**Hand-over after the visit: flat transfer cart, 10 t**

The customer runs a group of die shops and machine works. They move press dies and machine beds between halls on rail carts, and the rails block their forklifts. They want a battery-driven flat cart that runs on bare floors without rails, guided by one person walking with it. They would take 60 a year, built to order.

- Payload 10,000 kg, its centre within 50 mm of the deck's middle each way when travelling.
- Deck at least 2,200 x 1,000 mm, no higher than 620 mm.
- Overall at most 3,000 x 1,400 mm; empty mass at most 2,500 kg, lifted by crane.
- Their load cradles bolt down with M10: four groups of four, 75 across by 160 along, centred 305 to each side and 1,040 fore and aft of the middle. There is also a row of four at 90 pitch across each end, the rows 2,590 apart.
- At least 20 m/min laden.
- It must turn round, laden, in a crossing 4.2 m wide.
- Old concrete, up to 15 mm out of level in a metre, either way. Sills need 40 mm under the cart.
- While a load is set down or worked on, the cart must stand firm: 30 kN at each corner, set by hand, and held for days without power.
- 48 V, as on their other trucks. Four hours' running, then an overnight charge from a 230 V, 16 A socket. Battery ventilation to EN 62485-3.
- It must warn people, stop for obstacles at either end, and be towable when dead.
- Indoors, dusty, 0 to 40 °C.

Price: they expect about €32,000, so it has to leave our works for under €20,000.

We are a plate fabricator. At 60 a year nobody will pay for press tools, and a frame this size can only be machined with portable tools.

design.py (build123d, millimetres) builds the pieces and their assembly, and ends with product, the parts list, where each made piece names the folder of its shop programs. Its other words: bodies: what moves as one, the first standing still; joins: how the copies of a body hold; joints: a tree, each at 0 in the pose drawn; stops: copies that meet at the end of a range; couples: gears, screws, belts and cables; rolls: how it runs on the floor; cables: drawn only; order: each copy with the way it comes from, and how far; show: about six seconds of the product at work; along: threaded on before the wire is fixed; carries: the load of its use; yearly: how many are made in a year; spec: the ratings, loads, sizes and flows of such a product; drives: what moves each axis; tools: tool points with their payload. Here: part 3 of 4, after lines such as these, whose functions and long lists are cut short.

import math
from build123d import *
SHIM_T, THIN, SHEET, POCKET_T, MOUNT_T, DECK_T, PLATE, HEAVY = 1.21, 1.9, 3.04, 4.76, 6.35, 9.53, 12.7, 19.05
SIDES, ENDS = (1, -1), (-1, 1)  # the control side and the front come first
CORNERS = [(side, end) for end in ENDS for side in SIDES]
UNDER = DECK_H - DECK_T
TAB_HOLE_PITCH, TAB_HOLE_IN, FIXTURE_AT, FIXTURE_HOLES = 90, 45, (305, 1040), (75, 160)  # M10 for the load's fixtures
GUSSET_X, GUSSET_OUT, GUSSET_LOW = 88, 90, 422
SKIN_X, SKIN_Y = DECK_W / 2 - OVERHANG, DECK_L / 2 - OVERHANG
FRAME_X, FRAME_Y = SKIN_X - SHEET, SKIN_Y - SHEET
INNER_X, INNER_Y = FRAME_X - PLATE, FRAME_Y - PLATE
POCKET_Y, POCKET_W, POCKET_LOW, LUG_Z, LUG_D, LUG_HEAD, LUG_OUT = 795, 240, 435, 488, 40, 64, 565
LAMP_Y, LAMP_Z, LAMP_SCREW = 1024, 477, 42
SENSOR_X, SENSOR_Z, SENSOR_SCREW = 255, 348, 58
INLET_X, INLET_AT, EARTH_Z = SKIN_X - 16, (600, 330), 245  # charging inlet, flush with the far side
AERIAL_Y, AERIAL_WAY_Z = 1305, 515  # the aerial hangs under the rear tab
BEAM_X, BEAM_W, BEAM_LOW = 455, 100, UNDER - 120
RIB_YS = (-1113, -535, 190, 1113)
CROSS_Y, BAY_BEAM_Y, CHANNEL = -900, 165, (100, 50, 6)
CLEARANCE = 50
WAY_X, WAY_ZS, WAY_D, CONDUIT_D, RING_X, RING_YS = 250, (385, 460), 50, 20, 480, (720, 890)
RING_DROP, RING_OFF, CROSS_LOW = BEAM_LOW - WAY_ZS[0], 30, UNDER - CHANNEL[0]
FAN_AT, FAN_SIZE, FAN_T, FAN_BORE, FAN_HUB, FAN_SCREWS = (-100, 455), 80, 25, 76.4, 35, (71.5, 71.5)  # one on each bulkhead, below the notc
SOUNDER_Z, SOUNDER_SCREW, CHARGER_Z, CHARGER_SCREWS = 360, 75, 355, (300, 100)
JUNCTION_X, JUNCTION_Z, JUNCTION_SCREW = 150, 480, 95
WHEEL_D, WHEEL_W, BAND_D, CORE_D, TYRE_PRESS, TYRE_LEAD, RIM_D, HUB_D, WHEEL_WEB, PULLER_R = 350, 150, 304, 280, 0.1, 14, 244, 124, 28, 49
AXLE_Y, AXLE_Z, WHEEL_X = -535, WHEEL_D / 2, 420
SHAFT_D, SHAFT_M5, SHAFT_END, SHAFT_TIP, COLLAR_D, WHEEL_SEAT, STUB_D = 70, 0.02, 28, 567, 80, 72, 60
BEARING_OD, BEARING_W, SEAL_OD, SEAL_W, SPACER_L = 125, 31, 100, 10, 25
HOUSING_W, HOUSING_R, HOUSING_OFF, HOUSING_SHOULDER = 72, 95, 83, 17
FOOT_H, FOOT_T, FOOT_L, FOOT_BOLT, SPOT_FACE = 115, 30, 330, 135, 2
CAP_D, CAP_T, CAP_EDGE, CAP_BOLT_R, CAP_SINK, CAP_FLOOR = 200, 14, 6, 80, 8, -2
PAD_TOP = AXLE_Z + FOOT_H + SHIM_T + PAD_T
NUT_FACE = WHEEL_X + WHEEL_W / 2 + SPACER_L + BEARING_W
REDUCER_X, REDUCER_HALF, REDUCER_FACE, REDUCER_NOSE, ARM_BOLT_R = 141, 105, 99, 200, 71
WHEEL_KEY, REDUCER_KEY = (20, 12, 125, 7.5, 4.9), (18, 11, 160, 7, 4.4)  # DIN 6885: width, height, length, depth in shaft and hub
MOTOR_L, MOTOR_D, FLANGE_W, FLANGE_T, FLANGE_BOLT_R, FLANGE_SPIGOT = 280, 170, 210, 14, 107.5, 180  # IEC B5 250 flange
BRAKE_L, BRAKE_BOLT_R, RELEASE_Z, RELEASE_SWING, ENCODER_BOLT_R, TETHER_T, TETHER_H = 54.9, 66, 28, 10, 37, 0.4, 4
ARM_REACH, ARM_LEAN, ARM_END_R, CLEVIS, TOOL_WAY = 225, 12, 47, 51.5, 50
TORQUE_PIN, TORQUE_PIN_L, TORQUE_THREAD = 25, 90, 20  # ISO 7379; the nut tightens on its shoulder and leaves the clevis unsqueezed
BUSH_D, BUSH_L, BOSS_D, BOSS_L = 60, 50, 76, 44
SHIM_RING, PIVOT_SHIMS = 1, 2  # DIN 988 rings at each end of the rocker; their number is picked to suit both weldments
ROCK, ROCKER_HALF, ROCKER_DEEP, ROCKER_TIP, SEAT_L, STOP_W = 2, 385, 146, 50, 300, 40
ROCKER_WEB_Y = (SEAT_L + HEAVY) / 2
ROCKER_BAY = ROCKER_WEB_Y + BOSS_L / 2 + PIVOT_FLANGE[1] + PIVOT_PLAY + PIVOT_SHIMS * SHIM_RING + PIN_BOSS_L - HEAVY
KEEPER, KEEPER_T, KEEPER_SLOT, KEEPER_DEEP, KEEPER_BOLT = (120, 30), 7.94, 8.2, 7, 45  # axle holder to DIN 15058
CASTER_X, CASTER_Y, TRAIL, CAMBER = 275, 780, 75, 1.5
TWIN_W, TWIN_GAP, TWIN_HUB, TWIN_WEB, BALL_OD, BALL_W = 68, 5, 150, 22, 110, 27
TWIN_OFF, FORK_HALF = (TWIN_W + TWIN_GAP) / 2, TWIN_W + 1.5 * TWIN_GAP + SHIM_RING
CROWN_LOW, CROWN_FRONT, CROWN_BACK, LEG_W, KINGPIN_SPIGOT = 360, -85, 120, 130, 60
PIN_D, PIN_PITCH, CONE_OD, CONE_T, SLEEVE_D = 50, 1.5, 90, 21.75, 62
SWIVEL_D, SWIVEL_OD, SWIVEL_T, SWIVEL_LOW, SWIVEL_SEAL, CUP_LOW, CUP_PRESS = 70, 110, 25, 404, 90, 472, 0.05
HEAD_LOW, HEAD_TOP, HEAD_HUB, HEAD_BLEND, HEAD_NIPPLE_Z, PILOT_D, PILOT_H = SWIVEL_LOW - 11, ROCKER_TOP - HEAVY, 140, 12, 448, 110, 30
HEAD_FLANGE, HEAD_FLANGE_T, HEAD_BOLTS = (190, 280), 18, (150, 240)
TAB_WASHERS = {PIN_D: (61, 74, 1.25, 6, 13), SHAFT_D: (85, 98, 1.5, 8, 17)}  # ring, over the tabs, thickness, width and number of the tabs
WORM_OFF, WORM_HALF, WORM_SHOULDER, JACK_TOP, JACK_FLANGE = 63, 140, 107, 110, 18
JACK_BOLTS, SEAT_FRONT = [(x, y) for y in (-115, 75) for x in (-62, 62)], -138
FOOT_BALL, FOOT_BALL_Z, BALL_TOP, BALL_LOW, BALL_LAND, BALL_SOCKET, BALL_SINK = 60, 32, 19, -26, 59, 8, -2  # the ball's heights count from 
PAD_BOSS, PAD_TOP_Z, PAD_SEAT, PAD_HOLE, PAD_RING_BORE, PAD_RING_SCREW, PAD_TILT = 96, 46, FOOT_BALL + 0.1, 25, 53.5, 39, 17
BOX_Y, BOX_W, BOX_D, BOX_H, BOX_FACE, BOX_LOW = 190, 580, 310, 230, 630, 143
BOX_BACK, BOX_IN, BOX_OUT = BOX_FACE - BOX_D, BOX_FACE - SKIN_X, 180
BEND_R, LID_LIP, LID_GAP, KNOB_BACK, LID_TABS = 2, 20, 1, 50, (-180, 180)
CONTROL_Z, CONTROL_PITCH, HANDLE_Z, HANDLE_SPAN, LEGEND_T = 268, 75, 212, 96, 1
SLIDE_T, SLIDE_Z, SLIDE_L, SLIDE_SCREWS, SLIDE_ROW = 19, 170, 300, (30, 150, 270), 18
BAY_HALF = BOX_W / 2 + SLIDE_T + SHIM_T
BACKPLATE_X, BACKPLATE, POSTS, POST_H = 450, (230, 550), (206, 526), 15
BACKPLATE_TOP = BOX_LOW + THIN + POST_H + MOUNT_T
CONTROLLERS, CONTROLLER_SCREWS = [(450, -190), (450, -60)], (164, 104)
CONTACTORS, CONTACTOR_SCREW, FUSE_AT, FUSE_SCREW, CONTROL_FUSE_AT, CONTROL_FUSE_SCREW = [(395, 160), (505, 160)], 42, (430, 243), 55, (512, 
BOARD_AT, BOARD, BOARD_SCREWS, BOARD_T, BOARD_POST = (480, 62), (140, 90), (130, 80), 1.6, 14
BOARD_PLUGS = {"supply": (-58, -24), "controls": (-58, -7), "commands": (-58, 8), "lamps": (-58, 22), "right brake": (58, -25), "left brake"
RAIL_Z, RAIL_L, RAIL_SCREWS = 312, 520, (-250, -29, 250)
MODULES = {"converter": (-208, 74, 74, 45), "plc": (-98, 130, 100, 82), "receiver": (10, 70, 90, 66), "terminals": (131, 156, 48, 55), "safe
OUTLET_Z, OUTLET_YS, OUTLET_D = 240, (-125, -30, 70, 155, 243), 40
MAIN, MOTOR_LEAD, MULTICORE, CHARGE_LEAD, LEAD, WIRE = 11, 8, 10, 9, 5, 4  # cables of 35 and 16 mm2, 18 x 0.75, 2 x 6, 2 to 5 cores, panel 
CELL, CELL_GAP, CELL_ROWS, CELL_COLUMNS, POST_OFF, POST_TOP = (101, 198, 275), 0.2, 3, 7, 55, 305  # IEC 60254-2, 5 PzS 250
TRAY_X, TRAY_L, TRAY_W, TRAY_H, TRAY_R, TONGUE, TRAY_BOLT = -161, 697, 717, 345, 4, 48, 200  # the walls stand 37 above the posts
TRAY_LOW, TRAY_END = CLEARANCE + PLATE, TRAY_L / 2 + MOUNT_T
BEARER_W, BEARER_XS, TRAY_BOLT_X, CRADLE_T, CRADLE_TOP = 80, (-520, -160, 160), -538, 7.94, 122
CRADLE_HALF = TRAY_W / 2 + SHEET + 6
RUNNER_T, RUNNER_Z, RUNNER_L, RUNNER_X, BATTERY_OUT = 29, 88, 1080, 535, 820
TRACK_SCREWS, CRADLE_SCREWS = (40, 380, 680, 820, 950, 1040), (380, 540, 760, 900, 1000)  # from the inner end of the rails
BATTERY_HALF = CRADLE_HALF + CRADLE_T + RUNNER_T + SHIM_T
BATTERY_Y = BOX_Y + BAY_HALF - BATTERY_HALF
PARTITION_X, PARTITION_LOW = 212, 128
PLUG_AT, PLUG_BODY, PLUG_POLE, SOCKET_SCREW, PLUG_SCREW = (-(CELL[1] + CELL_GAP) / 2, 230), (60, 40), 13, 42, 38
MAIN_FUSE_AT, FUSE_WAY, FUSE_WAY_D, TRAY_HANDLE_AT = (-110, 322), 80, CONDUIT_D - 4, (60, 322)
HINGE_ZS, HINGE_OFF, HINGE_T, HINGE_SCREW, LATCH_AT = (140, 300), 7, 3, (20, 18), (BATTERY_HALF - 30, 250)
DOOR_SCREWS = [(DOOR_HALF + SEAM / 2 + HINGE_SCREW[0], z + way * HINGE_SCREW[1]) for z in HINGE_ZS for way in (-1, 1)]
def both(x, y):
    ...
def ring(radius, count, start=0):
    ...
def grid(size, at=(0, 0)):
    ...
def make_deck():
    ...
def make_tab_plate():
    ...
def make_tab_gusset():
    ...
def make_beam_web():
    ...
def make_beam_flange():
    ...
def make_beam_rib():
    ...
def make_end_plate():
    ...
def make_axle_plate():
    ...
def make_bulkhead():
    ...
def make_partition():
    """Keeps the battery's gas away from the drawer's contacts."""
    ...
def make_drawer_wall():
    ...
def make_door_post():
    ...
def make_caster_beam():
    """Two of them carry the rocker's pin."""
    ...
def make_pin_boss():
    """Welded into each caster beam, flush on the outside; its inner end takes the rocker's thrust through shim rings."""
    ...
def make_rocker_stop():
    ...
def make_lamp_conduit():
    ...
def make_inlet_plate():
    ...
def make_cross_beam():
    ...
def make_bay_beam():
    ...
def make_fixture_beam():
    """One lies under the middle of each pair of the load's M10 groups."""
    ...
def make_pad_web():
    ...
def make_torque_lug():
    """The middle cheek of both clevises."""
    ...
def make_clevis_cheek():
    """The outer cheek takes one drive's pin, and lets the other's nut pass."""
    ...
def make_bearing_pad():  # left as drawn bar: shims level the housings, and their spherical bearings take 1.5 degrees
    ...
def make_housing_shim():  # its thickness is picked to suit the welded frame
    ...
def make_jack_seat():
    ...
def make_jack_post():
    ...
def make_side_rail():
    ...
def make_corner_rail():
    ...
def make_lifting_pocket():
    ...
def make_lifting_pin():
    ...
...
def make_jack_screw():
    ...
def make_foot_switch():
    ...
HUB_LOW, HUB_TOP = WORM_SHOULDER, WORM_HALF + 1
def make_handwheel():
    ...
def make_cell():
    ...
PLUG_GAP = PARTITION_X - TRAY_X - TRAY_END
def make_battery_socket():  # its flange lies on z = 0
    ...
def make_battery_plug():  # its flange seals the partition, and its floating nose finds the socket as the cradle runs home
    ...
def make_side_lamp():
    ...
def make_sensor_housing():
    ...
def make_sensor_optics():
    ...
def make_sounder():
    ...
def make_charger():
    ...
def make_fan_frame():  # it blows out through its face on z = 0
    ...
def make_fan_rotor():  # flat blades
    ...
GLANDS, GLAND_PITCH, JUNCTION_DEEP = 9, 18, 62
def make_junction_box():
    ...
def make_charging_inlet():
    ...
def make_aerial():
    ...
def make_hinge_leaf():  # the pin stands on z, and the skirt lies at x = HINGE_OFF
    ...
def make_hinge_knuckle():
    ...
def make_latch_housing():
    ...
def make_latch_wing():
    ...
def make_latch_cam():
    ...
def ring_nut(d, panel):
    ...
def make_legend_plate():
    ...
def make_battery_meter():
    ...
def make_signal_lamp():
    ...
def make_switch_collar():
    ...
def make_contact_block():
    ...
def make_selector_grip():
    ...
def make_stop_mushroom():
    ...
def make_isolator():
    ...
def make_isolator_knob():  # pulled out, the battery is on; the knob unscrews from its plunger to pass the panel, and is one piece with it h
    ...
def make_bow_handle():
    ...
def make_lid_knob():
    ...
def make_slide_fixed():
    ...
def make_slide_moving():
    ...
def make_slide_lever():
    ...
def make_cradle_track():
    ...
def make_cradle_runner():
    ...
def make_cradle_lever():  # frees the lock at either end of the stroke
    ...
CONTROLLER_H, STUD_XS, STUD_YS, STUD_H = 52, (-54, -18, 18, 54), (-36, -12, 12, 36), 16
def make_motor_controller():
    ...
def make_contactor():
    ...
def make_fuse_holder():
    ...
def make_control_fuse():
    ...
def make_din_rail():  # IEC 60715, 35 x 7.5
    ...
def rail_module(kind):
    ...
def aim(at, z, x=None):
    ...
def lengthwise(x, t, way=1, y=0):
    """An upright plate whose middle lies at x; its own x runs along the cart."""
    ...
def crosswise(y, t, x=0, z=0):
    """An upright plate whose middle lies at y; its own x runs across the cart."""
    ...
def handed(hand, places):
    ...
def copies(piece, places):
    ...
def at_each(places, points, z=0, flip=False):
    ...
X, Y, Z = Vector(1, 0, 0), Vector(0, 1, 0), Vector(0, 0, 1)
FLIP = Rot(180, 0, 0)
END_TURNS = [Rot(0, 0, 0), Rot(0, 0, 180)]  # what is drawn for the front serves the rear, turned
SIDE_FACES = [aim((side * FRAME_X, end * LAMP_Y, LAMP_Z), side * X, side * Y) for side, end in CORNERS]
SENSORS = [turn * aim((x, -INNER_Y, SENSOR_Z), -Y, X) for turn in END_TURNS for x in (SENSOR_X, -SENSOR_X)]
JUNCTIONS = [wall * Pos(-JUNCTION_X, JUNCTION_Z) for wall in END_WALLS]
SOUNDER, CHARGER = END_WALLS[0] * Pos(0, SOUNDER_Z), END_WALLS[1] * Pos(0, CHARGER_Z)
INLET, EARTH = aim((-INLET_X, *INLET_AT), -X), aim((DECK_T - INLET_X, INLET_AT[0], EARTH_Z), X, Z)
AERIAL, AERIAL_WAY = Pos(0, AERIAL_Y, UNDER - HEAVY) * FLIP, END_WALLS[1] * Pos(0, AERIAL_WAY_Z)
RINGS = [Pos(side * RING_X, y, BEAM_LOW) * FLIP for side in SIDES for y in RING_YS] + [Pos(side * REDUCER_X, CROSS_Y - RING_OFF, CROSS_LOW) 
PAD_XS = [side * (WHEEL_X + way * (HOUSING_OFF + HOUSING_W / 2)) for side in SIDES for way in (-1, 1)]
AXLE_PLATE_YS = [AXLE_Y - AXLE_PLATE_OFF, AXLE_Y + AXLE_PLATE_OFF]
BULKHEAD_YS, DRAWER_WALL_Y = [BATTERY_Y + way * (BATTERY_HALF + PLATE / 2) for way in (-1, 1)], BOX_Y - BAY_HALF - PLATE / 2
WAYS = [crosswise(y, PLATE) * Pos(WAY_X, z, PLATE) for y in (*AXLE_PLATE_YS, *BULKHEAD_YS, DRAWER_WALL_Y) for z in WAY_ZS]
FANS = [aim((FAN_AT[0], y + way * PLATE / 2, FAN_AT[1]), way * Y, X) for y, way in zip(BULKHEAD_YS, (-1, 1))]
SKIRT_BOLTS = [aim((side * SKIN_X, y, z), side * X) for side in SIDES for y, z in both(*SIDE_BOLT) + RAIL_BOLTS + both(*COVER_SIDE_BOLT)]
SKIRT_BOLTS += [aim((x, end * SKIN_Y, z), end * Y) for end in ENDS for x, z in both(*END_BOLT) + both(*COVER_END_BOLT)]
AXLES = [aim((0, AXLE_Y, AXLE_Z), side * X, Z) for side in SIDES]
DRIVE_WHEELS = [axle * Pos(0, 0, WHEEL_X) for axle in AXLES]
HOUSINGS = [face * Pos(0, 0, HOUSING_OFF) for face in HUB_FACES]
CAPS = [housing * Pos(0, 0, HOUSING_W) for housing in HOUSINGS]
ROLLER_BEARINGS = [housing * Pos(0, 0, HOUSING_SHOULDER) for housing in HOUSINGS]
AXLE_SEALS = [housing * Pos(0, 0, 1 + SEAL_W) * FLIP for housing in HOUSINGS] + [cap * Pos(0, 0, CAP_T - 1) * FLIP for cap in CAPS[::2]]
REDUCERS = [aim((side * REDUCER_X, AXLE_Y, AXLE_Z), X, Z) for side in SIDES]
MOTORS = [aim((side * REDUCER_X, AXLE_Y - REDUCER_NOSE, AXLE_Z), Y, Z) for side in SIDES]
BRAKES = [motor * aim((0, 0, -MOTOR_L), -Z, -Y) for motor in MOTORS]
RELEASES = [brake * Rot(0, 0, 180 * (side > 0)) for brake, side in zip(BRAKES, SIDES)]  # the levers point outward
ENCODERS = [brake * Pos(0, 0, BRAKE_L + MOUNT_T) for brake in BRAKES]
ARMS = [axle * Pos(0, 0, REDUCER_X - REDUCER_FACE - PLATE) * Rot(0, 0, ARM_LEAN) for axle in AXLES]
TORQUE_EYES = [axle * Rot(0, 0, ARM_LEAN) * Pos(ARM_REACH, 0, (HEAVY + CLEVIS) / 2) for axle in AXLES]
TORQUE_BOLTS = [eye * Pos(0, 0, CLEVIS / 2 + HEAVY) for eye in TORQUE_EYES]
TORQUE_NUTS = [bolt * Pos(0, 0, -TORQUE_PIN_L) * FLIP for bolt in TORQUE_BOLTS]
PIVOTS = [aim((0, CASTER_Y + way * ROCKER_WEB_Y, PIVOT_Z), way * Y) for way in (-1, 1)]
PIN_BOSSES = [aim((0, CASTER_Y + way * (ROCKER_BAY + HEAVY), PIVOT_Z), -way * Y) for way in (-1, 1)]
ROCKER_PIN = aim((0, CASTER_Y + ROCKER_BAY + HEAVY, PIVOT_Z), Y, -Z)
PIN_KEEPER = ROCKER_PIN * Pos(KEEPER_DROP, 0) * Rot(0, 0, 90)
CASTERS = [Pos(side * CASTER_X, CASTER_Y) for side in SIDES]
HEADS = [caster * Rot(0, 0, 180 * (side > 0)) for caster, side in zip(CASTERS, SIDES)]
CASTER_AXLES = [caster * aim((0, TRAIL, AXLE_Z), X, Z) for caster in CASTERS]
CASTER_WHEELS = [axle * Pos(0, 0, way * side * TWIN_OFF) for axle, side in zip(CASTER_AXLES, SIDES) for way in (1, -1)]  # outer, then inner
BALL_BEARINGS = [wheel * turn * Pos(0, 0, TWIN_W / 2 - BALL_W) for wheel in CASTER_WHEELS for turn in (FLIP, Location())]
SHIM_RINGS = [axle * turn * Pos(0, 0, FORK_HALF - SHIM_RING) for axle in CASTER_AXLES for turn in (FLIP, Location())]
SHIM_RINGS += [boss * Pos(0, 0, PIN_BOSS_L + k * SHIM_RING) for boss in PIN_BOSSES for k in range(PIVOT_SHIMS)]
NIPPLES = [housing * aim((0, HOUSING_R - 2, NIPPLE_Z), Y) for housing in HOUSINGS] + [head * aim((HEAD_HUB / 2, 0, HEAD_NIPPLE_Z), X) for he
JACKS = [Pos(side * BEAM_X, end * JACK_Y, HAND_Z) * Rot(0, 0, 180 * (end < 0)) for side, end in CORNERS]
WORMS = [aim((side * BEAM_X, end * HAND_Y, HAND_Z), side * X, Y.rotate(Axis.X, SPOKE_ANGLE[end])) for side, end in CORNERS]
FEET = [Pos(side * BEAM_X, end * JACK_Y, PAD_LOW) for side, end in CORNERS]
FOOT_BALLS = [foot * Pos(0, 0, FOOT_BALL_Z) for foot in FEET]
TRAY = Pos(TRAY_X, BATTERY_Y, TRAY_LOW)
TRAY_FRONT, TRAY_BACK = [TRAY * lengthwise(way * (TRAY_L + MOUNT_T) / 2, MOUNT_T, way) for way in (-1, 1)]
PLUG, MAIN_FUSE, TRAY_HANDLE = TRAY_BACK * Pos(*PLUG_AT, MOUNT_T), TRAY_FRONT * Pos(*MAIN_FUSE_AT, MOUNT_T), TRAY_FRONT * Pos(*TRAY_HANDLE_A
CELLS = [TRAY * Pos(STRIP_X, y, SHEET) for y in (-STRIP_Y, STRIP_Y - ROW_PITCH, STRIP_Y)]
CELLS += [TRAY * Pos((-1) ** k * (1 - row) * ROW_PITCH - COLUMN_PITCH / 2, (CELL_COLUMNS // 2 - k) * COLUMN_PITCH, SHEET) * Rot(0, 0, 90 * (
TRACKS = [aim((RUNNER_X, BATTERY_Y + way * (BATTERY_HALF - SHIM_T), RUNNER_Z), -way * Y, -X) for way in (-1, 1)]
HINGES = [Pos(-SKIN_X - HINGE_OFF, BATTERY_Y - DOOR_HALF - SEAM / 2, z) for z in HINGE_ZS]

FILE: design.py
LATCH = aim((-SKIN_X, BATTERY_Y + LATCH_AT[0], LATCH_AT[1]), -X, Y)
DOOR_SCREW_PLACES = [aim((-SKIN_X - HINGE_T, BATTERY_Y - y, z), -X) for y, z in DOOR_SCREWS] + [aim((-SKIN_X, BATTERY_Y + y, z), -X) for y, z in DOOR_SCREWS[::3]]

BOX = Pos(0, BOX_Y, BOX_LOW)
BOX_TOP = BOX_LOW + BOX_H
PANEL = Pos(0, BOX_Y, BACKPLATE_TOP)
BACK_WALL = aim((BOX_BACK + THIN, BOX_Y, 0), X, Y)
BOARD_Z = BOARD_POST - MOUNT_T
OUTLETS = [BACK_WALL * Pos(y, OUTLET_Z) for y in OUTLET_YS]
CONTROLS = [aim((BOX_FACE, BOX_Y + k * CONTROL_PITCH, CONTROL_Z), X, Y) for k in range(-3, 4)]
LABELLED = [control * Pos(0, 0, LEGEND_T) for control in CONTROLS[1:6]]
HANDLE = aim((BOX_FACE, BOX_Y, HANDLE_Z), X, Y)
SLIDES = [aim((BOX_BACK - BOX_IN, BOX_Y + way * (BAY_HALF - SHIM_T), SLIDE_Z), -way * Y, X) for way in (-1, 1)]
RUNNERS = [slide * Pos(BOX_IN, 0) for slide in SLIDES]
KNOB = Pos(BOX_FACE - KNOB_BACK, BOX_Y, BOX_TOP)

if __name__ == "__main__":
    assembly = Compound(children=[
        Pos(0, 0, UNDER) * make_deck(),  # Deck-1
        *copies(make_tab_plate(), [turn * Pos(0, -FRAME_Y, UNDER - HEAVY) for turn in END_TURNS]),  # Tab plate
        *copies(make_tab_gusset(), [lengthwise(side * GUSSET_X, PLATE, end, end * FRAME_Y) for side, end in CORNERS]),  # Tab gusset
        *copies(make_beam_web(), [lengthwise(side * (BEAM_X + way * (BEAM_W - PLATE) / 2), PLATE) for side in SIDES for way in (-1, 1)]),  # Beam web
        *copies(make_beam_rib(), [crosswise(y, PLATE, side * BEAM_X) for side in SIDES for y in RIB_YS]),  # Beam rib
        *copies(make_beam_flange(), [Pos(side * BEAM_X, 0, BEAM_LOW) for side in SIDES]),  # Beam flange
        *copies(make_lifting_pin(), [aim((side * LUG_OUT, end * POCKET_Y, LUG_Z), side * X) for side, end in CORNERS]),  # Lifting pin
        *copies(make_lifting_pocket(), [Pos(side * (FRAME_X + BEAM_X + BEAM_W / 2) / 2, end * POCKET_Y, POCKET_LOW - POCKET_T) for side, end in CORNERS]),  # Lifting pocket
        *copies(make_end_plate(), [turn * crosswise(-INNER_Y - PLATE / 2, PLATE) for turn in END_TURNS]),  # End plate
        *copies(make_axle_plate(), [crosswise(y, PLATE) for y in AXLE_PLATE_YS]),  # Axle plate
        *copies(make_bulkhead(), [crosswise(y, PLATE) for y in BULKHEAD_YS]),  # Bulkhead
        crosswise(DRAWER_WALL_Y, PLATE) * make_drawer_wall(),  # Drawer wall-1
        lengthwise(PARTITION_X + MOUNT_T / 2, MOUNT_T, y=BATTERY_Y) * make_partition(),  # Partition-1
        *copies(make_caster_beam(), [crosswise(CASTER_Y + way * (ROCKER_BAY + HEAVY / 2), HEAVY) for way in (-1, 1)]),  # Caster beam
        *copies(make_pin_boss(), PIN_BOSSES),  # Pin boss
        *copies(make_rocker_stop(), [Pos(side * (BEAM_X - BEAM_W / 2 - STOP_W / 2), CASTER_Y, UNDER - PLATE) for side in SIDES]),  # Rocker stop
        aim((0, CROSS_Y, UNDER - CHANNEL[0] / 2), -Y, X) * make_cross_beam(),  # Cross beam-1
        aim(((PARTITION_X - BEAM_X + BEAM_W / 2) / 2, BAY_BEAM_Y, UNDER - CHANNEL[0] / 2), -Y, X) * make_bay_beam(),  # Bay beam-1
        *copies(make_fixture_beam(), [crosswise(end * FIXTURE_AT[1], HEAVY) for end in ENDS]),  # Fixture beam
        *copies(make_pad_web(), [lengthwise(x, PLATE, y=AXLE_Y) for x in PAD_XS]),  # Pad web
        *copies(make_bearing_pad(), [aim((x, AXLE_Y, PAD_TOP), -Z, Y) for x in PAD_XS]),  # Bearing pad
        lengthwise(0, HEAVY, y=AXLE_Y) * make_torque_lug(),  # Torque lug-1
        *copies(make_clevis_cheek(), [lengthwise(side * (CLEVIS + HEAVY), HEAVY, side, AXLE_Y) for side in SIDES]),  # Clevis cheek
        *copies(make_jack_post(), [lengthwise(side * (BEAM_X + way * (BEAM_W - PLATE) / 2), PLATE, end) for side, end in CORNERS for way in (-1, 1)]),  # Jack post
        *copies(make_jack_seat(), [jack * Pos(0, 0, JACK_TOP) for jack in JACKS]),  # Jack seat
        *copies(make_side_rail(), [lengthwise(side * (INNER_X + PLATE / 2), PLATE) for side in SIDES]),  # Side rail
        *copies(make_corner_rail(), [lengthwise(side * (INNER_X + PLATE / 2), PLATE, end) for side, end in CORNERS]),  # Corner rail
        *copies(make_door_post(), [lengthwise(-INNER_X - PLATE / 2, PLATE, way, BATTERY_Y) for way in (-1, 1)]),  # Door post
        lengthwise(DECK_T / 2 - INLET_X, DECK_T) * make_inlet_plate(),  # Inlet plate-1

        lengthwise(SKIN_X - SHEET / 2, SHEET) * make_control_side_skirt(),  # Control side skirt-1
        lengthwise(SHEET / 2 - SKIN_X, SHEET) * make_battery_side_skirt(),  # Battery side skirt-1
        *copies(make_end_panel(), [turn * crosswise(SHEET / 2 - SKIN_Y, SHEET) for turn in END_TURNS]),  # End panel
        *copies(make_left_corner_cover(), [turn * aim((-SKIN_X, -SKIN_Y, 0), Y, -X) for turn in END_TURNS]),  # Left corner cover
        *copies(make_right_corner_cover(), [turn * aim((SKIN_X, -SKIN_Y, 0), Y, X) for turn in END_TURNS]),  # Right corner cover
        *copies(hex_bolt(12, 16), SKIRT_BOLTS),  # Skirt bolt
        lengthwise(SHEET / 2 - SKIN_X, SHEET, y=BATTERY_Y) * make_battery_door(),  # Battery door-1
        *copies(make_hinge_leaf(), HINGES),  # Hinge leaf
        *copies(make_hinge_knuckle(), HINGES),  # Hinge knuckle
        *copies(button_screw(6, 14), DOOR_SCREW_PLACES),  # Door screw
        LATCH * make_latch_housing(),  # Latch housing-1
        LATCH * make_latch_wing(),  # Latch wing-1
        LATCH * make_latch_cam(),  # Latch cam-1
        LATCH * ring_nut(22, SHEET),  # Latch nut-1

        *copies(make_drive_wheel_core(), DRIVE_WHEELS),  # Drive wheel core
        *copies(make_caster_wheel_core(), CASTER_WHEELS),  # Caster wheel core
        *copies(make_tread(), DRIVE_WHEELS),  # Tread
        *copies(tyre_band(WHEEL_W), DRIVE_WHEELS),  # Tyre band

        *copies(make_caster_tread(), CASTER_WHEELS),  # Caster tread
        *copies(tyre_band(TWIN_W), CASTER_WHEELS),  # Caster tyre band
        *copies(make_drive_shaft(), AXLES),  # Drive shaft
        *copies(parallel_key(*WHEEL_KEY), [axle * aim((WHEEL_SEAT / 2 - WHEEL_KEY[3], 0, WHEEL_X), X, Z) for axle in AXLES]),  # Wheel key
        *copies(parallel_key(*REDUCER_KEY), [axle * aim((STUB_D / 2 - REDUCER_KEY[3], 0, REDUCER_X), X, Z) for axle in AXLES]),  # Reducer key
        *copies(make_wheel_spacer(), [wheel * Pos(0, 0, WHEEL_W / 2) for wheel in DRIVE_WHEELS]),  # Wheel spacer
        *copies(make_seal_sleeve(), AXLES),  # Seal sleeve
        *copies(make_bearing_housing(), HOUSINGS),  # Bearing housing
        *copies(make_housing_shim(), [aim((x, AXLE_Y, AXLE_Z + FOOT_H), Z, Y) for x in PAD_XS]),  # Housing shim
        *copies(make_roller_bearing_outer(), ROLLER_BEARINGS),  # Roller bearing outer ring
        *copies(make_roller_bearing_inner(), ROLLER_BEARINGS),  # Roller bearing inner ring
        *copies(lip_seal(COLLAR_D), AXLE_SEALS),  # Axle seal
        *copies(make_seal_cap(), CAPS[::2]),  # Seal cap
        *copies(make_hub_cap(), CAPS[1::2]),  # Hub cap
        *copies(cap_screw(8, 20), at_each(CAPS, ring(CAP_BOLT_R, 6), CAP_T - CAP_SINK)),  # Cap screw
        *copies(tab_washer(SHAFT_D), [axle * Pos(0, 0, NUT_FACE) for axle in AXLES]),  # Shaft tab washer
        *copies(slotted_nut(SHAFT_D), [axle * Pos(0, 0, NUT_FACE + TAB_WASHERS[SHAFT_D][2]) for axle in AXLES]),  # Shaft nut
        *copies(hex_bolt(20, 50), [housing * aim((FOOT_H - FOOT_T + SPOT_FACE, y, HOUSING_W / 2), -X) for housing in HOUSINGS for y in (-FOOT_BOLT, FOOT_BOLT)]),  # Housing bolt
        *copies(make_grease_nipple(), NIPPLES),  # Grease nipple
        *copies(make_reducer_case(), REDUCERS),  # Reducer case
        *copies(make_reducer_output(), REDUCERS),  # Reducer output
        *copies(make_reducer_input(), MOTORS),  # Reducer input
        *copies(make_circlip(), [axle * Pos(0, 0, REDUCER_X - REDUCER_HALF - 2) for axle in AXLES]),  # Circlip
        *copies(make_torque_arm(), ARMS),  # Torque arm
        *copies(hex_bolt(12, 30), at_each(ARMS, ARM_HOLES, flip=True)),  # Arm bolt
        *copies(make_torque_bush(), TORQUE_EYES),  # Torque bush
        *copies(make_bush_boss(), at_each(TORQUE_EYES + PIVOTS, [(0, 0)], -BOSS_L / 2)),  # Bush boss
        *copies(make_torque_bolt(), TORQUE_BOLTS),  # Torque bolt
        *copies(washer(21, 37, 3), TORQUE_NUTS),  # Torque washer
        *copies(lock_nut(TORQUE_THREAD), at_each(TORQUE_NUTS, [(0, 0)], 3)),  # Torque nut
        *copies(make_motor_stator(), MOTORS),  # Motor stator
        *copies(make_motor_rotor(), MOTORS),  # Motor rotor
        *copies(hex_bolt(12, 30), at_each(MOTORS, ring(FLANGE_BOLT_R, 4, 45), -FLANGE_T, True)),  # Motor bolt
        *copies(make_brake_body(), BRAKES),  # Brake coil body
        *copies(make_brake_plate(), BRAKES),  # Brake pressure plate
        *copies(make_brake_disc(), BRAKES),  # Brake disc
        *copies(make_brake_release(), RELEASES),  # Brake release lever
        *copies(make_brake_switch(), BRAKES),  # Brake release switch
        *copies(make_encoder_plate(), [brake * Pos(0, 0, BRAKE_L) for brake in BRAKES]),  # Encoder plate
        *copies(cap_screw(6, 70), at_each(ENCODERS, BRAKE_BOLTS)),  # Brake screw
        *copies(make_encoder_case(), ENCODERS),  # Encoder case
        *copies(make_encoder_disc(), ENCODERS),  # Encoder disc
        *copies(make_encoder_tether(), ENCODERS),  # Encoder tether
        *copies(cap_screw(4, 6), at_each(ENCODERS, ring(ENCODER_BOLT_R, 3, 90), TETHER_T)),  # Encoder screw
        *copies(make_set_screw(), [encoder * aim((12, 0, ENCODER_COLLAR), X) for encoder in ENCODERS]),  # Encoder set screw

        *copies(make_rocker_web(), [crosswise(CASTER_Y + way * ROCKER_WEB_Y, HEAVY) for way in (-1, 1)]),  # Rocker web
        *copies(make_caster_seat(), [caster * Pos(0, 0, HEAD_TOP) for caster in CASTERS]),  # Caster seat
        *copies(make_pivot_bush(), at_each(PIVOTS, [(0, 0)], BOSS_L / 2)),  # Pivot bush
        ROCKER_PIN * make_rocker_pin(),  # Rocker pin-1
        PIN_KEEPER * make_keeper_plate(),  # Keeper plate-1
        *copies(hex_bolt(12, 25), at_each([PIN_KEEPER], both(KEEPER_BOLT, 0), KEEPER_T)),  # Keeper bolt
        *copies(make_caster_head(), HEADS),  # Caster head
        *copies(hex_bolt(16, 35), at_each(CASTERS, grid(HEAD_BOLTS), HEAD_TOP - HEAD_FLANGE_T, True)),  # Caster bolt
        *copies(make_kingpin(), CASTERS),  # Kingpin
        *copies(make_fork_crown(), [caster * Pos(0, 0, CROWN_LOW) for caster in CASTERS]),  # Fork crown
        *copies(make_fork_leg(), [caster * lengthwise(way * (FORK_HALF + HEAVY / 2), HEAVY) for caster in CASTERS for way in (-1, 1)]),  # Fork leg
        *copies(make_swivel_cup(), at_each(CASTERS, [(0, 0)], SWIVEL_LOW)),  # Swivel bearing cup
        *copies(make_swivel_cone(), at_each(CASTERS, [(0, 0)], SWIVEL_LOW)),  # Swivel bearing cone
        *copies(make_taper_cup(), at_each(CASTERS, [(0, 0)], CUP_LOW)),  # Taper bearing cup
        *copies(make_taper_cone(), at_each(CASTERS, [(0, 0)], CUP_LOW)),  # Taper bearing cone
        *copies(lip_seal(SWIVEL_SEAL), at_each(CASTERS, [(0, 0)], HEAD_LOW + SEAL_W, True)),  # Caster seal
        *copies(make_swivel_cap(), at_each(CASTERS, [(0, 0)], HEAD_TOP + PILOT_H - 11)),  # Swivel cap
        *copies(make_ball_bearing_outer(), BALL_BEARINGS),  # Ball bearing outer ring
        *copies(make_ball_bearing_inner(), BALL_BEARINGS),  # Ball bearing inner ring
        *copies(make_caster_spacer(), [axle * Pos(0, 0, 2 * k * TWIN_OFF) for axle in CASTER_AXLES for k in (-1, 0, 1)]),  # Caster spacer
        *copies(washer(PIN_D + 0.1, SLEEVE_D, SHIM_RING), SHIM_RINGS),  # Shim ring
        *copies(make_distance_sleeve(), CASTER_WHEELS),  # Distance sleeve
        *copies(make_caster_axle(), CASTER_AXLES),  # Caster axle
        *copies(slotted_nut(PIN_D), at_each(CASTER_AXLES, [(0, 0)], AXLE_HALF)),  # Caster nut
        *copies(tab_washer(PIN_D), at_each(CASTERS, [(0, 0)], KINGPIN_FACE)),  # Kingpin tab washer
        *copies(slotted_nut(PIN_D), at_each(CASTERS, [(0, 0)], KINGPIN_FACE + TAB_WASHERS[PIN_D][2])),  # Kingpin nut

        *copies(jack_housing(-1), handed(-1, JACKS)),  # Jack housing
        *copies(make_jack_worm(), handed(-1, WORMS)),  # Jack worm
        *copies(make_jack_wheel(), handed(-1, JACKS)),  # Jack worm wheel
        *copies(make_jack_screw(), handed(-1, JACKS)),  # Jack lifting screw
        *copies(jack_housing(1), handed(1, JACKS)),  # Left-hand jack housing
        *copies(make_jack_worm(), handed(1, WORMS)),  # Left-hand jack worm
        *copies(make_jack_wheel(), handed(1, JACKS)),  # Left-hand jack worm wheel
        *copies(make_jack_screw(), handed(1, JACKS)),  # Left-hand jack lifting screw
        *copies(hex_bolt(16, 35), at_each(JACKS, JACK_BOLTS, JACK_TOP - JACK_FLANGE, True)),  # Jack bolt
        *copies(make_foot_switch(), [jack * aim((0, -40, FOOT_SWITCH_Z), -Y) for jack in JACKS]),  # Foot switch
        *copies(make_foot_pad(), FEET),  # Foot pad
        *copies(make_foot_ball(), FOOT_BALLS),  # Foot ball
        *copies(cap_screw(12, 30), at_each(FOOT_BALLS, [(0, 0)], BALL_SINK, True)),  # Pad screw
        *copies(make_pad_ring(), at_each(FEET, [(0, 0)], PAD_TOP_Z)),  # Pad ring
        *copies(cap_screw(6, 12), at_each(FEET, ring(PAD_RING_SCREW, 3, 90), PAD_TOP_Z + POCKET_T)),  # Pad ring screw
        *copies(make_handwheel(), WORMS),  # Handwheel
        *copies(make_end_washer(), at_each(WORMS, [(0, 0)], HUB_TOP)),  # Handwheel washer
        *copies(cap_screw(8, 20), at_each(WORMS, [(0, 0)], HUB_TOP + 3)),  # Handwheel screw

        *copies(make_battery_bearer(), [Pos(x, BATTERY_Y, CLEARANCE) for x in BEARER_XS]),  # Battery bearer
        *copies(make_cradle_side(), [crosswise(BATTERY_Y + way * (CRADLE_HALF + CRADLE_T / 2), CRADLE_T) for way in (-1, 1)]),  # Cradle side
        *copies(make_cradle_track(), TRACKS),  # Cradle track
        *copies(make_cradle_runner(), TRACKS),  # Cradle runner
        TRACKS[1] * make_cradle_lever(),  # Cradle lock lever-1
        *copies(make_cradle_shim(), [aim((RUNNER_X, BATTERY_Y + way * (BATTERY_HALF - SHIM_T / 2) + SHIM_T / 2, RUNNER_Z), -Y, -X) for way in (-1, 1)]),  # Cradle shim
        *copies(cap_screw(10, 25), at_each(TRACKS, [(x, 0) for x in TRACK_SCREWS], -PLATE - SHIM_T, True)),  # Cradle track screw
        *copies(button_screw(8, 20), at_each(TRACKS, [(x, 0) for x in CRADLE_SCREWS], RUNNER_T + CRADLE_T)),  # Cradle screw
        TRAY * make_battery_tray(),  # Battery tray-1
        TRAY_BACK * make_tray_end(),  # Tray end-1
        TRAY_FRONT * make_tray_front(),  # Tray front-1
        TRAY * aim((TRAY_L / 2 - CELL[0], PLUG_AT[0], SHEET + CELL[2] / 2), X, Z) * make_tray_well(),  # Tray well-1
        *copies(make_cell(), CELLS),  # Cell
        *copies(hex_bolt(12, 16), [Pos(TRAY_BOLT_X, BATTERY_Y + y, TRAY_LOW + SHEET) for y in (-TRAY_BOLT, TRAY_BOLT)]),  # Tray bolt
        PLUG * make_battery_socket(),  # Battery socket-1
        PLUG * make_battery_plug(),  # Battery plug-1
        MAIN_FUSE * make_fuse_holder(),  # Main fuse-1
        *copies(cap_screw(5, 12), at_each([PLUG], both(SOCKET_SCREW, 0), 5) + at_each([MAIN_FUSE], both(FUSE_SCREW, 0), 6) + at_each([PLUG], [(0, -PLUG_SCREW), (0, PLUG_SCREW)], PLUG_GAP - 5, True)),  # Mount screw
        *copies(conduit_bush(CONDUIT_D), at_each([MAIN_FUSE], both(FUSE_WAY, 0))),  # Tray grommet
        TRAY_HANDLE * make_bow_handle(),  # Tray handle-1
        *copies(cap_screw(4, 16), at_each([TRAY_HANDLE], both(HANDLE_SPAN / 2, 0), -MOUNT_T, True)),  # Tray handle screw

        *copies(make_side_lamp(), SIDE_FACES),  # Blue lamp
        *copies(cap_screw(4, 16), at_each(SIDE_FACES, both(LAMP_SCREW, 0), 8)),  # Lamp screw
        *copies(make_lamp_conduit(), [aim((0, end * LAMP_Y, LAMP_Z), side * X) for side, end in CORNERS]),  # Lamp conduit
        *copies(conduit_bush(CONDUIT_D), [aim((side * (BEAM_X - BEAM_W / 2 - 10), end * LAMP_Y, LAMP_Z), -side * X) for side, end in CORNERS] + [AERIAL_WAY]),  # Conduit bush
        AERIAL * make_aerial(),  # Aerial-1
        *copies(make_cable_ring(), RINGS),  # Cable ring
        *copies(make_sensor_housing(), SENSORS),  # Obstacle sensor
        *copies(make_sensor_optics(), SENSORS),  # Sensor optics
        *copies(cap_screw(5, 12), at_each(SENSORS, [(0, -SENSOR_SCREW), (0, SENSOR_SCREW)], -3, True)),  # Sensor screw
        SOUNDER * make_sounder(),  # Sounder-1
        CHARGER * make_charger(),  # Charger-1
        *copies(make_fan_frame(), FANS),  # Fan frame
        *copies(make_fan_rotor(), FANS),  # Fan rotor
        *copies(button_screw(4, 20), at_each(FANS, grid(FAN_SCREWS), -PLATE, True)),  # Fan screw
        *copies(make_junction_box(), JUNCTIONS),  # Junction box
        *copies(cap_screw(6, 12), at_each([SOUNDER], both(SOUNDER_SCREW, 0), 3) + at_each([CHARGER], grid(CHARGER_SCREWS), 3) + at_each(JUNCTIONS, both(JUNCTION_SCREW, 0), 3)),  # Wall screw
        INLET * make_charging_inlet(),  # Charging inlet-1
        INLET * ring_nut(48, DECK_T),  # Inlet nut-1
        EARTH * washer(6.4, 11, EARTH_WASHER_T),  # Earth washer-1
        EARTH * Pos(0, 0, EARTH_WASHER_T) * make_earth_lug(),  # Earth lug-1
        EARTH * Pos(0, 0, EARTH_WASHER_T + EARTH_LUG_T) * hex_bolt(6, 10),  # Earth screw-1
        *copies(grommet(WAY_D, WAY_D - 8, PLATE, 3), WAYS),  # Frame grommet

        BOX * make_box_shell(),  # Box shell-1
        aim((BOX_FACE, BOX_Y, BOX_TOP), -X, Z) * make_box_front(),  # Box front-1
        BOX * lengthwise(BOX_BACK + THIN / 2, THIN) * make_box_back(),  # Box back-1
        Pos(BOX_FACE + THIN + LID_GAP, BOX_Y, BOX_TOP + THIN) * FLIP * make_box_lid(),  # Box lid-1
        KNOB * Pos(0, 0, -THIN) * FLIP * make_clinch_nut(),  # Lid nut-1
        KNOB * Pos(0, 0, THIN) * make_lid_knob(),  # Lid knob-1
        HANDLE * make_bow_handle(),  # Drawer handle-1
        *copies(cap_screw(4, 10), at_each([HANDLE], both(HANDLE_SPAN / 2, 0), -THIN, True)),  # Handle screw
        *copies(make_slide_fixed(), SLIDES),  # Slide track
        *copies(make_slide_moving(), RUNNERS),  # Slide runner
        RUNNERS[1] * make_slide_lever(),  # Slide lock lever-1
        *copies(make_slide_shim(), [crosswise(BOX_Y + way * (BAY_HALF - SHIM_T / 2), SHIM_T, BOX_BACK - BOX_IN, SLIDE_Z) for way in (-1, 1)]),  # Slide shim
        *copies(button_screw(6, 20), at_each(SLIDES, [(x, 0) for x in SLIDE_SCREWS], -PLATE - SHIM_T, True)),  # Track screw
        *copies(button_screw(6, 10), [runner * Pos(x, way * SLIDE_ROW, SLIDE_T + THIN) for runner, way in zip(RUNNERS, (-1, 1)) for x in SLIDE_SCREWS]),  # Runner screw
        CONTROLS[0] * make_battery_meter(),  # Battery meter-1
        CONTROLS[0] * ring_nut(52, THIN),  # Meter nut-1
        *copies(make_legend_plate(), LABELLED),  # Legend plate
        LABELLED[0] * make_signal_lamp(),  # Power lamp-1
        LABELLED[1] * make_signal_lamp(),  # Fault lamp-1
        *copies(make_switch_collar(), LABELLED[2:4]),  # Selector switch
        *copies(make_selector_grip(), LABELLED[2:4]),  # Selector grip
        *copies(make_contact_block(), LABELLED[2:4]),  # Selector contacts
        LABELLED[4] * make_switch_collar(),  # Emergency stop-1
        LABELLED[4] * make_stop_mushroom(),  # Stop mushroom-1
        LABELLED[4] * make_contact_block(),  # Stop contacts-1
        *copies(ring_nut(22, THIN + LEGEND_T), LABELLED + [CONTROLS[6] * Pos(0, 0, -THIN - LEGEND_T) * FLIP]),  # Panel nut
        CONTROLS[6] * make_isolator(),  # Isolator-1
        CONTROLS[6] * make_isolator_knob(),  # Isolator knob-1
        PANEL * Pos(0, 0, -MOUNT_T) * make_backplate(),  # Backplate-1
        *copies(make_backplate_post(), at_each([BOX], grid(POSTS, (BACKPLATE_X, 0)), THIN)),  # Backplate post
        *copies(button_screw(6, 8), at_each([BOX], grid(POSTS, (BACKPLATE_X, 0)), flip=True)),  # Post screw
        *copies(button_screw(6, 14), at_each([PANEL], grid(POSTS, (BACKPLATE_X, 0)))),  # Backplate screw
        *copies(make_motor_controller(), at_each([PANEL], CONTROLLERS)),  # Motor controller
        *copies(make_contactor(), at_each([PANEL], CONTACTORS)),  # Main contactor
        PANEL * Pos(FUSE_AT) * make_fuse_holder(),  # Charge fuse-1
        PANEL * Pos(CONTROL_FUSE_AT) * make_control_fuse(),  # Control fuse-1
        *copies(cap_screw(5, 12), at_each([PANEL], CONTROLLER_HOLES + SWITCHGEAR_HOLES, 6)),  # Panel screw
        *copies(make_board_standoff(), at_each([PANEL], grid(BOARD_SCREWS, BOARD_AT), -MOUNT_T)),  # Board standoff
        PANEL * Pos(*BOARD_AT, BOARD_Z) * make_relay_board(),  # Relay board-1
        *copies(button_screw(3, 6), at_each([PANEL], grid(BOARD_SCREWS, BOARD_AT), BOARD_Z + BOARD_T)),  # Board screw
        BACK_WALL * Pos(0, RAIL_Z) * make_din_rail(),  # DIN rail-1
        *copies(button_screw(4, 10), at_each([BACK_WALL], [(y, RAIL_Z) for y in RAIL_SCREWS], -THIN, True)),  # Rail screw
        *copies(lock_nut(4), at_each([BACK_WALL], [(y, RAIL_Z) for y in RAIL_SCREWS], 1)),  # Rail nut
        BACK_WALL * Pos(MODULES["converter"][0], RAIL_Z) * rail_module("converter"),  # Converter-1
        BACK_WALL * Pos(MODULES["plc"][0], RAIL_Z) * rail_module("plc"),  # PLC-1
        BACK_WALL * Pos(MODULES["receiver"][0], RAIL_Z) * rail_module("receiver"),  # Radio receiver-1
        BACK_WALL * Pos(MODULES["terminals"][0], RAIL_Z) * rail_module("terminals"),  # Terminal strip-1
        BACK_WALL * Pos(MODULES["safety"][0], RAIL_Z) * rail_module("safety"),  # Safety relay-1
        OUTLETS[0] * cable_entry("motors"),  # Motor cable entry-1
        OUTLETS[1] * cable_entry("front"),  # Front cable entry-1
        *copies(cable_entry("battery"), OUTLETS[2::2]),  # Battery cable entry
        OUTLETS[3] * cable_entry("rear"),  # Rear cable entry-1
    ])


# Wiring

def run(body, d, *corners):
    """Points along straight legs, with the corners rounded to 3.3 diameters."""
    corners = [Vector(c) for c in corners]
    ways = [(b - a).normalized() for a, b in zip(corners, corners[1:])]
    points = [(corners[0], ways[0])]
    for at, before, after in zip(corners[1:], ways, ways[1:]):
        back = 3.3 * d * math.tan(math.radians(before.get_angle(after)) / 2)
        points += [(at - before * back, before), (at + after * back, after)]
    return [[body, [round(v, 2) for v in at], [round(v, 3) for v in way]] for at, way in points + [(corners[-1], ways[-1])]]


def cable(d, colour, drawer=(), frame=(), battery=()):
    """A cable in the drawer, on the frame, on the battery, or from the drawer to the frame by a hanging loop."""
    return {"d": d, "finish": f"{colour} rubber", "through": [point for body, corners in (("drawer", drawer), ("frame", frame), ("battery", battery)) if corners for point in run(body, d, *corners)]}


def outlet(k, d, dy=0, dz=0):
    """Out through a cable entry of the drawer, and down."""
    y, z, x = BOX_Y + OUTLET_YS[k] + dy, OUTLET_Z + dz, BOX_BACK - 3.3 * d - 1
    return [(x, y, z), (x, y, z - 3.3 * d - 5)]


def inside(k, x, dy=0, dz=0):
    return x, BOX_Y + OUTLET_YS[k] + dy, OUTLET_Z + dz


def rise(end, level, d, dx=0, dz=0, off=0):
    """Up from the loop to a grommet of the drawer wall or the rear bulkhead."""
    x, y, z = WAY_X + dx, BOX_Y + end * (BAY_HALF - 3.3 * d - 8 - off), WAY_ZS[level] + dz
    return [(x, y, LOOP_TOP), (x, y, z)]


def stud(at, x, y, top, way=(0, 0, 0)):
    """Where a lug leaves a stud of the backplate's gear: its top, or its side."""
    return Vector(at[0] + x, BOX_Y + at[1] + y, BACKPLATE_TOP + top - 6 * any(way)) + 7 * Vector(way)


def pole(controller, k, way):
    return stud(CONTROLLERS[controller], STUD_XS[k], STUD_YS[k], CONTROLLER_H + STUD_H, way)


def port(kind, y, z):
    """On the face of a rail module."""
    return Vector(BOX_BACK + THIN + MODULES[kind][3], BOX_Y + MODULES[kind][0] + y, RAIL_Z + z)

def from_below(kind, x, y):
    """Down from the underside of a rail module."""
    return x, BOX_Y + y, RAIL_Z - MODULES[kind][2] / 2


def bridge(a, x, b):
    """From one module's face out to x, and back to another's."""
    return [a, (x, a.Y, a.Z), (x, b.Y, b.Z), b]


def socket(name):
    return (PANEL * Pos(*BOARD_AT, BOARD_Z + BOARD_T + 12) * Pos(BOARD_PLUGS[name])).position


def control(k, z=0):
    return Vector(BOX_FACE - (41 if k in (1, 2) else 45), BOX_Y + (k - 3) * CONTROL_PITCH, CONTROL_Z + z)


def signal_plug(controller, y):
    return Vector(CONTROLLERS[controller][0] + 84, BOX_Y + CONTROLLERS[controller][1] + y, BACKPLATE_TOP + 35)


def overhead(a, x, b):
    """From a module's face along the drawer at x, and down to b."""
    return [a, (x, a.Y, a.Z), (x, b.Y, a.Z), *([(x, b.Y, b.Z)] if x != b.X else []), b]


def post(cell, way):
    """A cell's plus (1) or minus (-1) post, where its lug lies."""
    return (CELLS[cell] * Pos(0, way * POST_OFF, POST_TOP - 12)).position


def lug(at, toward):
    return at + 12 * (Vector(toward) - at).normalized()


def over_cells(x, y):
    return (TRAY * Pos(x, y, MAIN_FUSE_AT[1])).position


def to_socket(way):
    """Over the well and down to a pole of the battery's connector."""
    at = (PLUG * Pos(way * PLUG_POLE, PLUG_BODY[1] / 2, -27)).position
    return [(at.X, at.Y, MAIN_FUSE.position.Z), at]


def to_plug(way):
    """Up from the loop to a pole of the connector on the partition."""
    at = (PLUG * Pos(way * PLUG_POLE, -PLUG_BODY[1] / 2, PLUG_GAP + 26)).position
    return [(at.X, at.Y, LOOP_TOP), at]


def through_front(way):
    """From a stud of the main fuse in through its grommet."""
    return [(MAIN_FUSE * Pos(way * x, 0, z)).position for x, z in ((38, 42), (FUSE_WAY, 42), (FUSE_WAY, -52))]


def rear_way(d, dx, dz, last):
    """Through the rear bulkhead, and round the right caster by the rings under the beam."""
    z = WAY_ZS[0] + dz
    return [*rise(1, 0, d, dx, dz), (WAY_X + dx, 556 - dx, z), (RING_X + dx, 556 - dx, z), (RING_X + dx, 948 + dx, z), (last, 970 + dx, z)]


def gland(end, k):
    return Vector(-end * (JUNCTION_X + (k - GLANDS // 2) * GLAND_PITCH), end * (INNER_Y - JUNCTION_DEEP), JUNCTION_Z)


def to_gland(end, k, lane, z=JUNCTION_Z):
    at = gland(end, k)
    return [(at.X, end * lane, z), *([(at.X, end * lane, at.Z)] if z != at.Z else []), at]


def on_brake(i, x, y, z):
    return (BRAKES[i] * Pos(x, y, z)).position


def on_fan(i, x, z):
    return FANS[i].position + (x, (2 * i - 1) * FAN_T / 2, z)


LOOP_TOP, FRONT_RING_Z = 210, CROSS_LOW - RING_DROP
PILOT_END, FAN_LANE_Z = (PLUG * Pos(0, PLUG_BODY[1] / 2, PLUG_GAP + 26)).position, WAY_ZS[0] + 11
EARTH_END = (EARTH * Pos(EARTH_LUG_L, 0, EARTH_WASHER_T + 2.5)).position
PLUS_END, MINUS_END = over_cells(-306, -225), over_cells(245, -290) - 12 * Z

# 48 V, 250 Ah: 24 cells in series > fuse 150 A on the tray > connector 175 A > isolator > two contactors of 200 A in series > both controllers, on 35 mm2; the minus returns by the connector, clear of the frame.
# Right and left motor (55 A; 180 A from rest, while each controller limits its battery current to 70 A): controllers 1 and 2, two leads of 16 mm2 each, by the lower grommets of the frame.
# Right and left encoder (24 V): signal plug of their controller, one screened lead each, by the upper grommets.
# 24 V, 10 A: isolator > control fuse 10 A > converter and battery meter; converter > relay board (fuse 7.5 A, 6.2 A drawn) > safety relay, PLC, radio receiver, sensors and panel lamps.
# The cart is driven by a hand-held radio remote; the aerial's coaxial lead runs with the rear cables
# Stop circuit, two channels with cross-fault detection: safety relay K1 > both contacts of the emergency stop > both of the power switch > both stop relays of the receiver > terminal strip > front multicore and junction box >
# both contacts of each brake's release switch > K1. So K1 can't close, and the cart can't drive, while a brake is released by hand; the PLC then lights the fault lamp.
# K1's three force-guided contacts feed one contactor coil each (0.5 A) and the brakes' relay K2; a fourth tells the PLC, which then drops its drive commands.
# K1 closes only when the remote's start button is pressed and let go, with the mirror contacts of both contactors closed. The mode switch tells the PLC creep or full speed.
# Right and left brake (24 V, 1.7 A each): K1, then relay K2, switched by the PLC, one two-core lead each; they close when either drops. A 40 V clamp on the relay board ends their current in 0.04 to 0.08 s.
# Four blue lamps and the sounder (24 V, 0.9 A): relay K3 > terminal strip > multicore > junction box of each end.
# Four obstacle sensors, four foot switches and the charger's inhibit: junction boxes > multicores > terminal strip > inputs of the PLC.
# 230 V, 10 A of 16: inlet > charger, three cores; the earth pin also goes to a screw of its own on the frame.
# 48 V, 35 A from the charger, on 6 mm2: terminal strip > fuse 40 A > battery side of the isolator, and battery minus.
# Pilot contacts of the battery's connector > rear junction box: one loop enables the charger, the other, by the multicore, the converter and so the contactors. Both open 19 before the poles, which part without current.
# Two fans (24 V, 0.1 A each): the charger's own fan output > rear fan > front fan. The charger gives current only while both turn, and runs them on for an hour after it.
CABLES = [
    *(cable(MAIN, "black", battery=[lug(post(k, 1), post(k + 1, -1)), lug(post(k + 1, -1), post(k, 1))]) for k in range(len(CELLS) - 1)),
    cable(MAIN, "black", battery=[lug(post(0, -1), MINUS_END), MINUS_END, over_cells(245, -190), *to_socket(-1)]),
    cable(MAIN, "red", battery=[*through_front(1), PLUS_END, lug(post(-1, 1), PLUS_END)]),
    cable(MAIN, "red", battery=[*through_front(-1), over_cells(-220, 152), over_cells(250, 152), over_cells(250, -20), *to_socket(1)]),
    cable(MAIN, "red", [control(6) + (-47, 18, 0), control(6) + (-90, 18, 0), inside(4, 400), *outlet(4, MAIN)], to_plug(1)),
    cable(MAIN, "black", [pole(1, 2, Y), pole(1, 2, 8 * Y), inside(2, 385), *outlet(2, MAIN)], to_plug(-1)),
    cable(MAIN, "red", [control(6) + (-47, -18, 0), control(6) + (-67, -18, 0), stud(CONTACTORS[0], 0, 17, 86, 4 * X), stud(CONTACTORS[0], 0, 17, 86, X)]),
    cable(MAIN, "red", [stud(CONTACTORS[0], 0, -17, 86, X), stud(CONTACTORS[0], 0, -17, 86, 4 * X), stud(CONTACTORS[1], 0, 17, 86, -4 * X), stud(CONTACTORS[1], 0, 17, 86, -X)]),
    cable(MAIN, "red", [stud(CONTACTORS[1], 0, -17, 86, -Y), stud(CONTACTORS[1], 0, -17, 86, -5 * Y), pole(1, 3, 8 * Y), pole(1, 3, Y)]),
    *(cable(MAIN, colour, [pole(1, k, -Y), pole(0, k, Y)]) for colour, k in (("black", 2), ("red", 3))),
    cable(WIRE, "red", [control(6) + (-41, -18, -7), control(6) + (-41, -18, -27), stud(CONTROL_FUSE_AT, 16, 0, 44), stud(CONTROL_FUSE_AT, 16, 0, 26)]),
    cable(WIRE, "red", overhead(port("converter", -16, 18), CONTROL_FUSE_AT[0] - 16, stud(CONTROL_FUSE_AT, -16, 2, 26))),
    cable(WIRE, "black", overhead(port("converter", -16, -14), pole(0, 2, X).X - 7, stud(CONTROLLERS[0], STUD_XS[2], STUD_YS[2], CONTROLLER_H + STUD_H))),
    cable(WIRE, "blue", overhead(port("converter", 16, -6), socket("supply").X, socket("supply"))),
    cable(WIRE, "blue", overhead(port("plc", -50, 18), socket("controls").X, socket("controls"))),
    cable(WIRE, "grey", overhead(port("plc", -40, 9), socket("commands").X, socket("commands"))),
    cable(WIRE, "grey", overhead(port("terminals", -10, -16), socket("lamps").X, socket("lamps"))),
    *(cable(WIRE, "grey", overhead(port("plc", y, z), x, signal_plug(k, -8))) for k, y, z, x in ((0, -28, -9, 555), (1, -16, -18, 555))),
    *(cable(WIRE, "grey", overhead(port(kind, y, z), 565, control(k))) for k, kind, y, z in ((1, "plc", -4, 0), (2, "plc", -4, 18), (4, "plc", 8, 9))),
    cable(WIRE, "grey", [port("converter", -20, 2), (565, control(0).Y, RAIL_Z + 2), (565, control(0).Y, CONTROL_Z), control(0)]),
    cable(WIRE, "grey", bridge(port("plc", 35, -14), 440, port("receiver", -20, -14))),
    cable(7, "grey", bridge(port("plc", 50, 16), 435, port("terminals", -30, 16))),
    cable(LEAD, "blue", overhead(port("safety", -5, -16), socket("safety relay").X, socket("safety relay"))),
    cable(LEAD, "orange", overhead(port("safety", 5, 8), 566, control(5, -10))),
    cable(LEAD, "orange", bridge(control(5, 10), 560, control(3, 10))),
    cable(LEAD, "orange", bridge(port("receiver", -10, 2), 552, control(3, -10))),
    cable(LEAD, "orange", bridge(port("receiver", 25, 8), 410, port("terminals", -42, 8))),
    cable(LEAD, "orange", bridge(port("terminals", 52, 6), 480, port("safety", -5, 6))),
    cable(WIRE, "grey", bridge(port("converter", 28, -23), 462, port("terminals", -68, -22))),
    cable(LEAD, "orange", overhead(port("safety", 5, -4), 550, stud(CONTACTORS[1], 26, 0, 30))),
    cable(WIRE, "orange", [stud(CONTACTORS[1], -26, 0, 30), stud(CONTACTORS[0], 26, 0, 30)]),
    cable(WIRE, "grey", bridge(port("plc", 22, -4), 488, port("safety", -5, -4))),
    cable(6, "red", [port("terminals", 68, -14), port("terminals", 68, -14) + 27 * X, stud(FUSE_AT, -31, -33, 42), stud(FUSE_AT, -31, 0, 48, -Y)]),
    cable(6, "red", [stud(FUSE_AT, 31, 0, 48, X), stud(FUSE_AT, 114, 0, 42), control(6) + (-41, 18, -7)]),
    cable(6, "black", overhead(port("terminals", 30, 14), pole(1, 2, X).X - 7, stud(CONTROLLERS[1], STUD_XS[2], STUD_YS[2], CONTROLLER_H + STUD_H))),
    cable(MULTICORE, "grey", [port("terminals", -55, 0), port("terminals", -55, 0) + 35 * X, inside(1, port("terminals", 0, 0).X + 35, 0, 8), *outlet(1, MULTICORE, 0, 8)],
          [*rise(-1, 1, MULTICORE, 0, 10), (WAY_X, -720, WAY_ZS[1] + 10), (REDUCER_X + 10, -860, FRONT_RING_Z), (REDUCER_X + 10, -990, FRONT_RING_Z), *to_gland(-1, 4, 1080)]),
    cable(MULTICORE, "grey", [from_below("terminals", 358, OUTLET_YS[3] - 6), inside(3, 358, -6), *outlet(3, MULTICORE, -6)], [*rear_way(MULTICORE, -7, 0, 200), (100, 1020, WAY_ZS[0]), *to_gland(1, 4, 1060)]),
    cable(CHARGE_LEAD, "black", [from_below("terminals", 356, OUTLET_YS[3] + 7), inside(3, 356, 7), *outlet(3, CHARGE_LEAD, 7)],
          [*rear_way(CHARGE_LEAD, 7, 0, 190), (190, INNER_Y - 60, CHARGER_Z), (135, INNER_Y - 60, CHARGER_Z)]),
    cable(LEAD, "black", [from_below("receiver", 342, 20), (342, BOX_Y + 20, 222), (342, BOX_Y + 100, 222), inside(3, 342, 0, -10), *outlet(3, LEAD, 0, -10)],
          [*rear_way(LEAD, 0, -10, 170), (0, 1100, AERIAL_WAY_Z), (0, AERIAL_Y - 15, AERIAL_WAY_Z)]),
    cable(9, "black", frame=[INLET.position + 50 * X, (-RING_X, *INLET_AT), (-RING_X, 680, WAY_ZS[0]), (-RING_X, 950, WAY_ZS[0]), (-190, 977, WAY_ZS[0]), (-190, INNER_Y - 60, CHARGER_Z), (-135, INNER_Y - 60, CHARGER_Z)]),
    cable(WIRE, "green", frame=[INLET.position + (50, 0, -12), INLET.position + (68, 0, -12), INLET.position + (68, 0, -44), EARTH_END + 23 * Z, EARTH_END]),
    cable(LEAD, "grey", frame=[(-100, INNER_Y - 95, CHARGER_Z), (-100, 1095, CHARGER_Z), *to_gland(1, 3, 1095)]),
    cable(LEAD, "grey", frame=[SOUNDER.position + 95 * Y, (0, -1098, SOUNDER_Z), (0, -1098, JUNCTION_Z), *to_gland(-1, 3, 1098)]),
    cable(LEAD, "orange", frame=[on_brake(1, -22, -98, 25), on_brake(0, 22, -98, 25)]),
    cable(LEAD, "orange", frame=[on_brake(0, -22, -98, 25), on_brake(0, -50, -98, 25), on_brake(0, -50, -160, 25), *to_gland(-1, 5, 1090, 400)]),
    cable(LEAD, "grey", frame=[PILOT_END, (PILOT_END.X, PILOT_END.Y, FAN_LANE_Z), (WAY_X, BOX_Y, FAN_LANE_Z), *rear_way(LEAD, 0, 11, 230)[2:], (215, 1078, 405), *to_gland(1, 5, 1078, 405)]),
    cable(LEAD, "grey", frame=[(-135, INNER_Y - 60, CHARGER_Z + 11), (-190, INNER_Y - 60, CHARGER_Z + 11), (-190, 977, FAN_LANE_Z), (-RING_X, 950, FAN_LANE_Z), (-RING_X, 556, FAN_LANE_Z),
                               on_fan(1, -150, -20), on_fan(1, -FAN_SIZE / 2, -20)]),
    cable(LEAD, "grey", frame=[on_fan(1, FAN_SIZE / 2, 5), (WAY_X + 15, 540, WAY_ZS[1]), (WAY_X + 15, -352, WAY_ZS[1]), (WAY_X + 15, -372, 500), (150, -372, 500), on_fan(0, 120, 20), on_fan(0, FAN_SIZE / 2, 20)]),
]
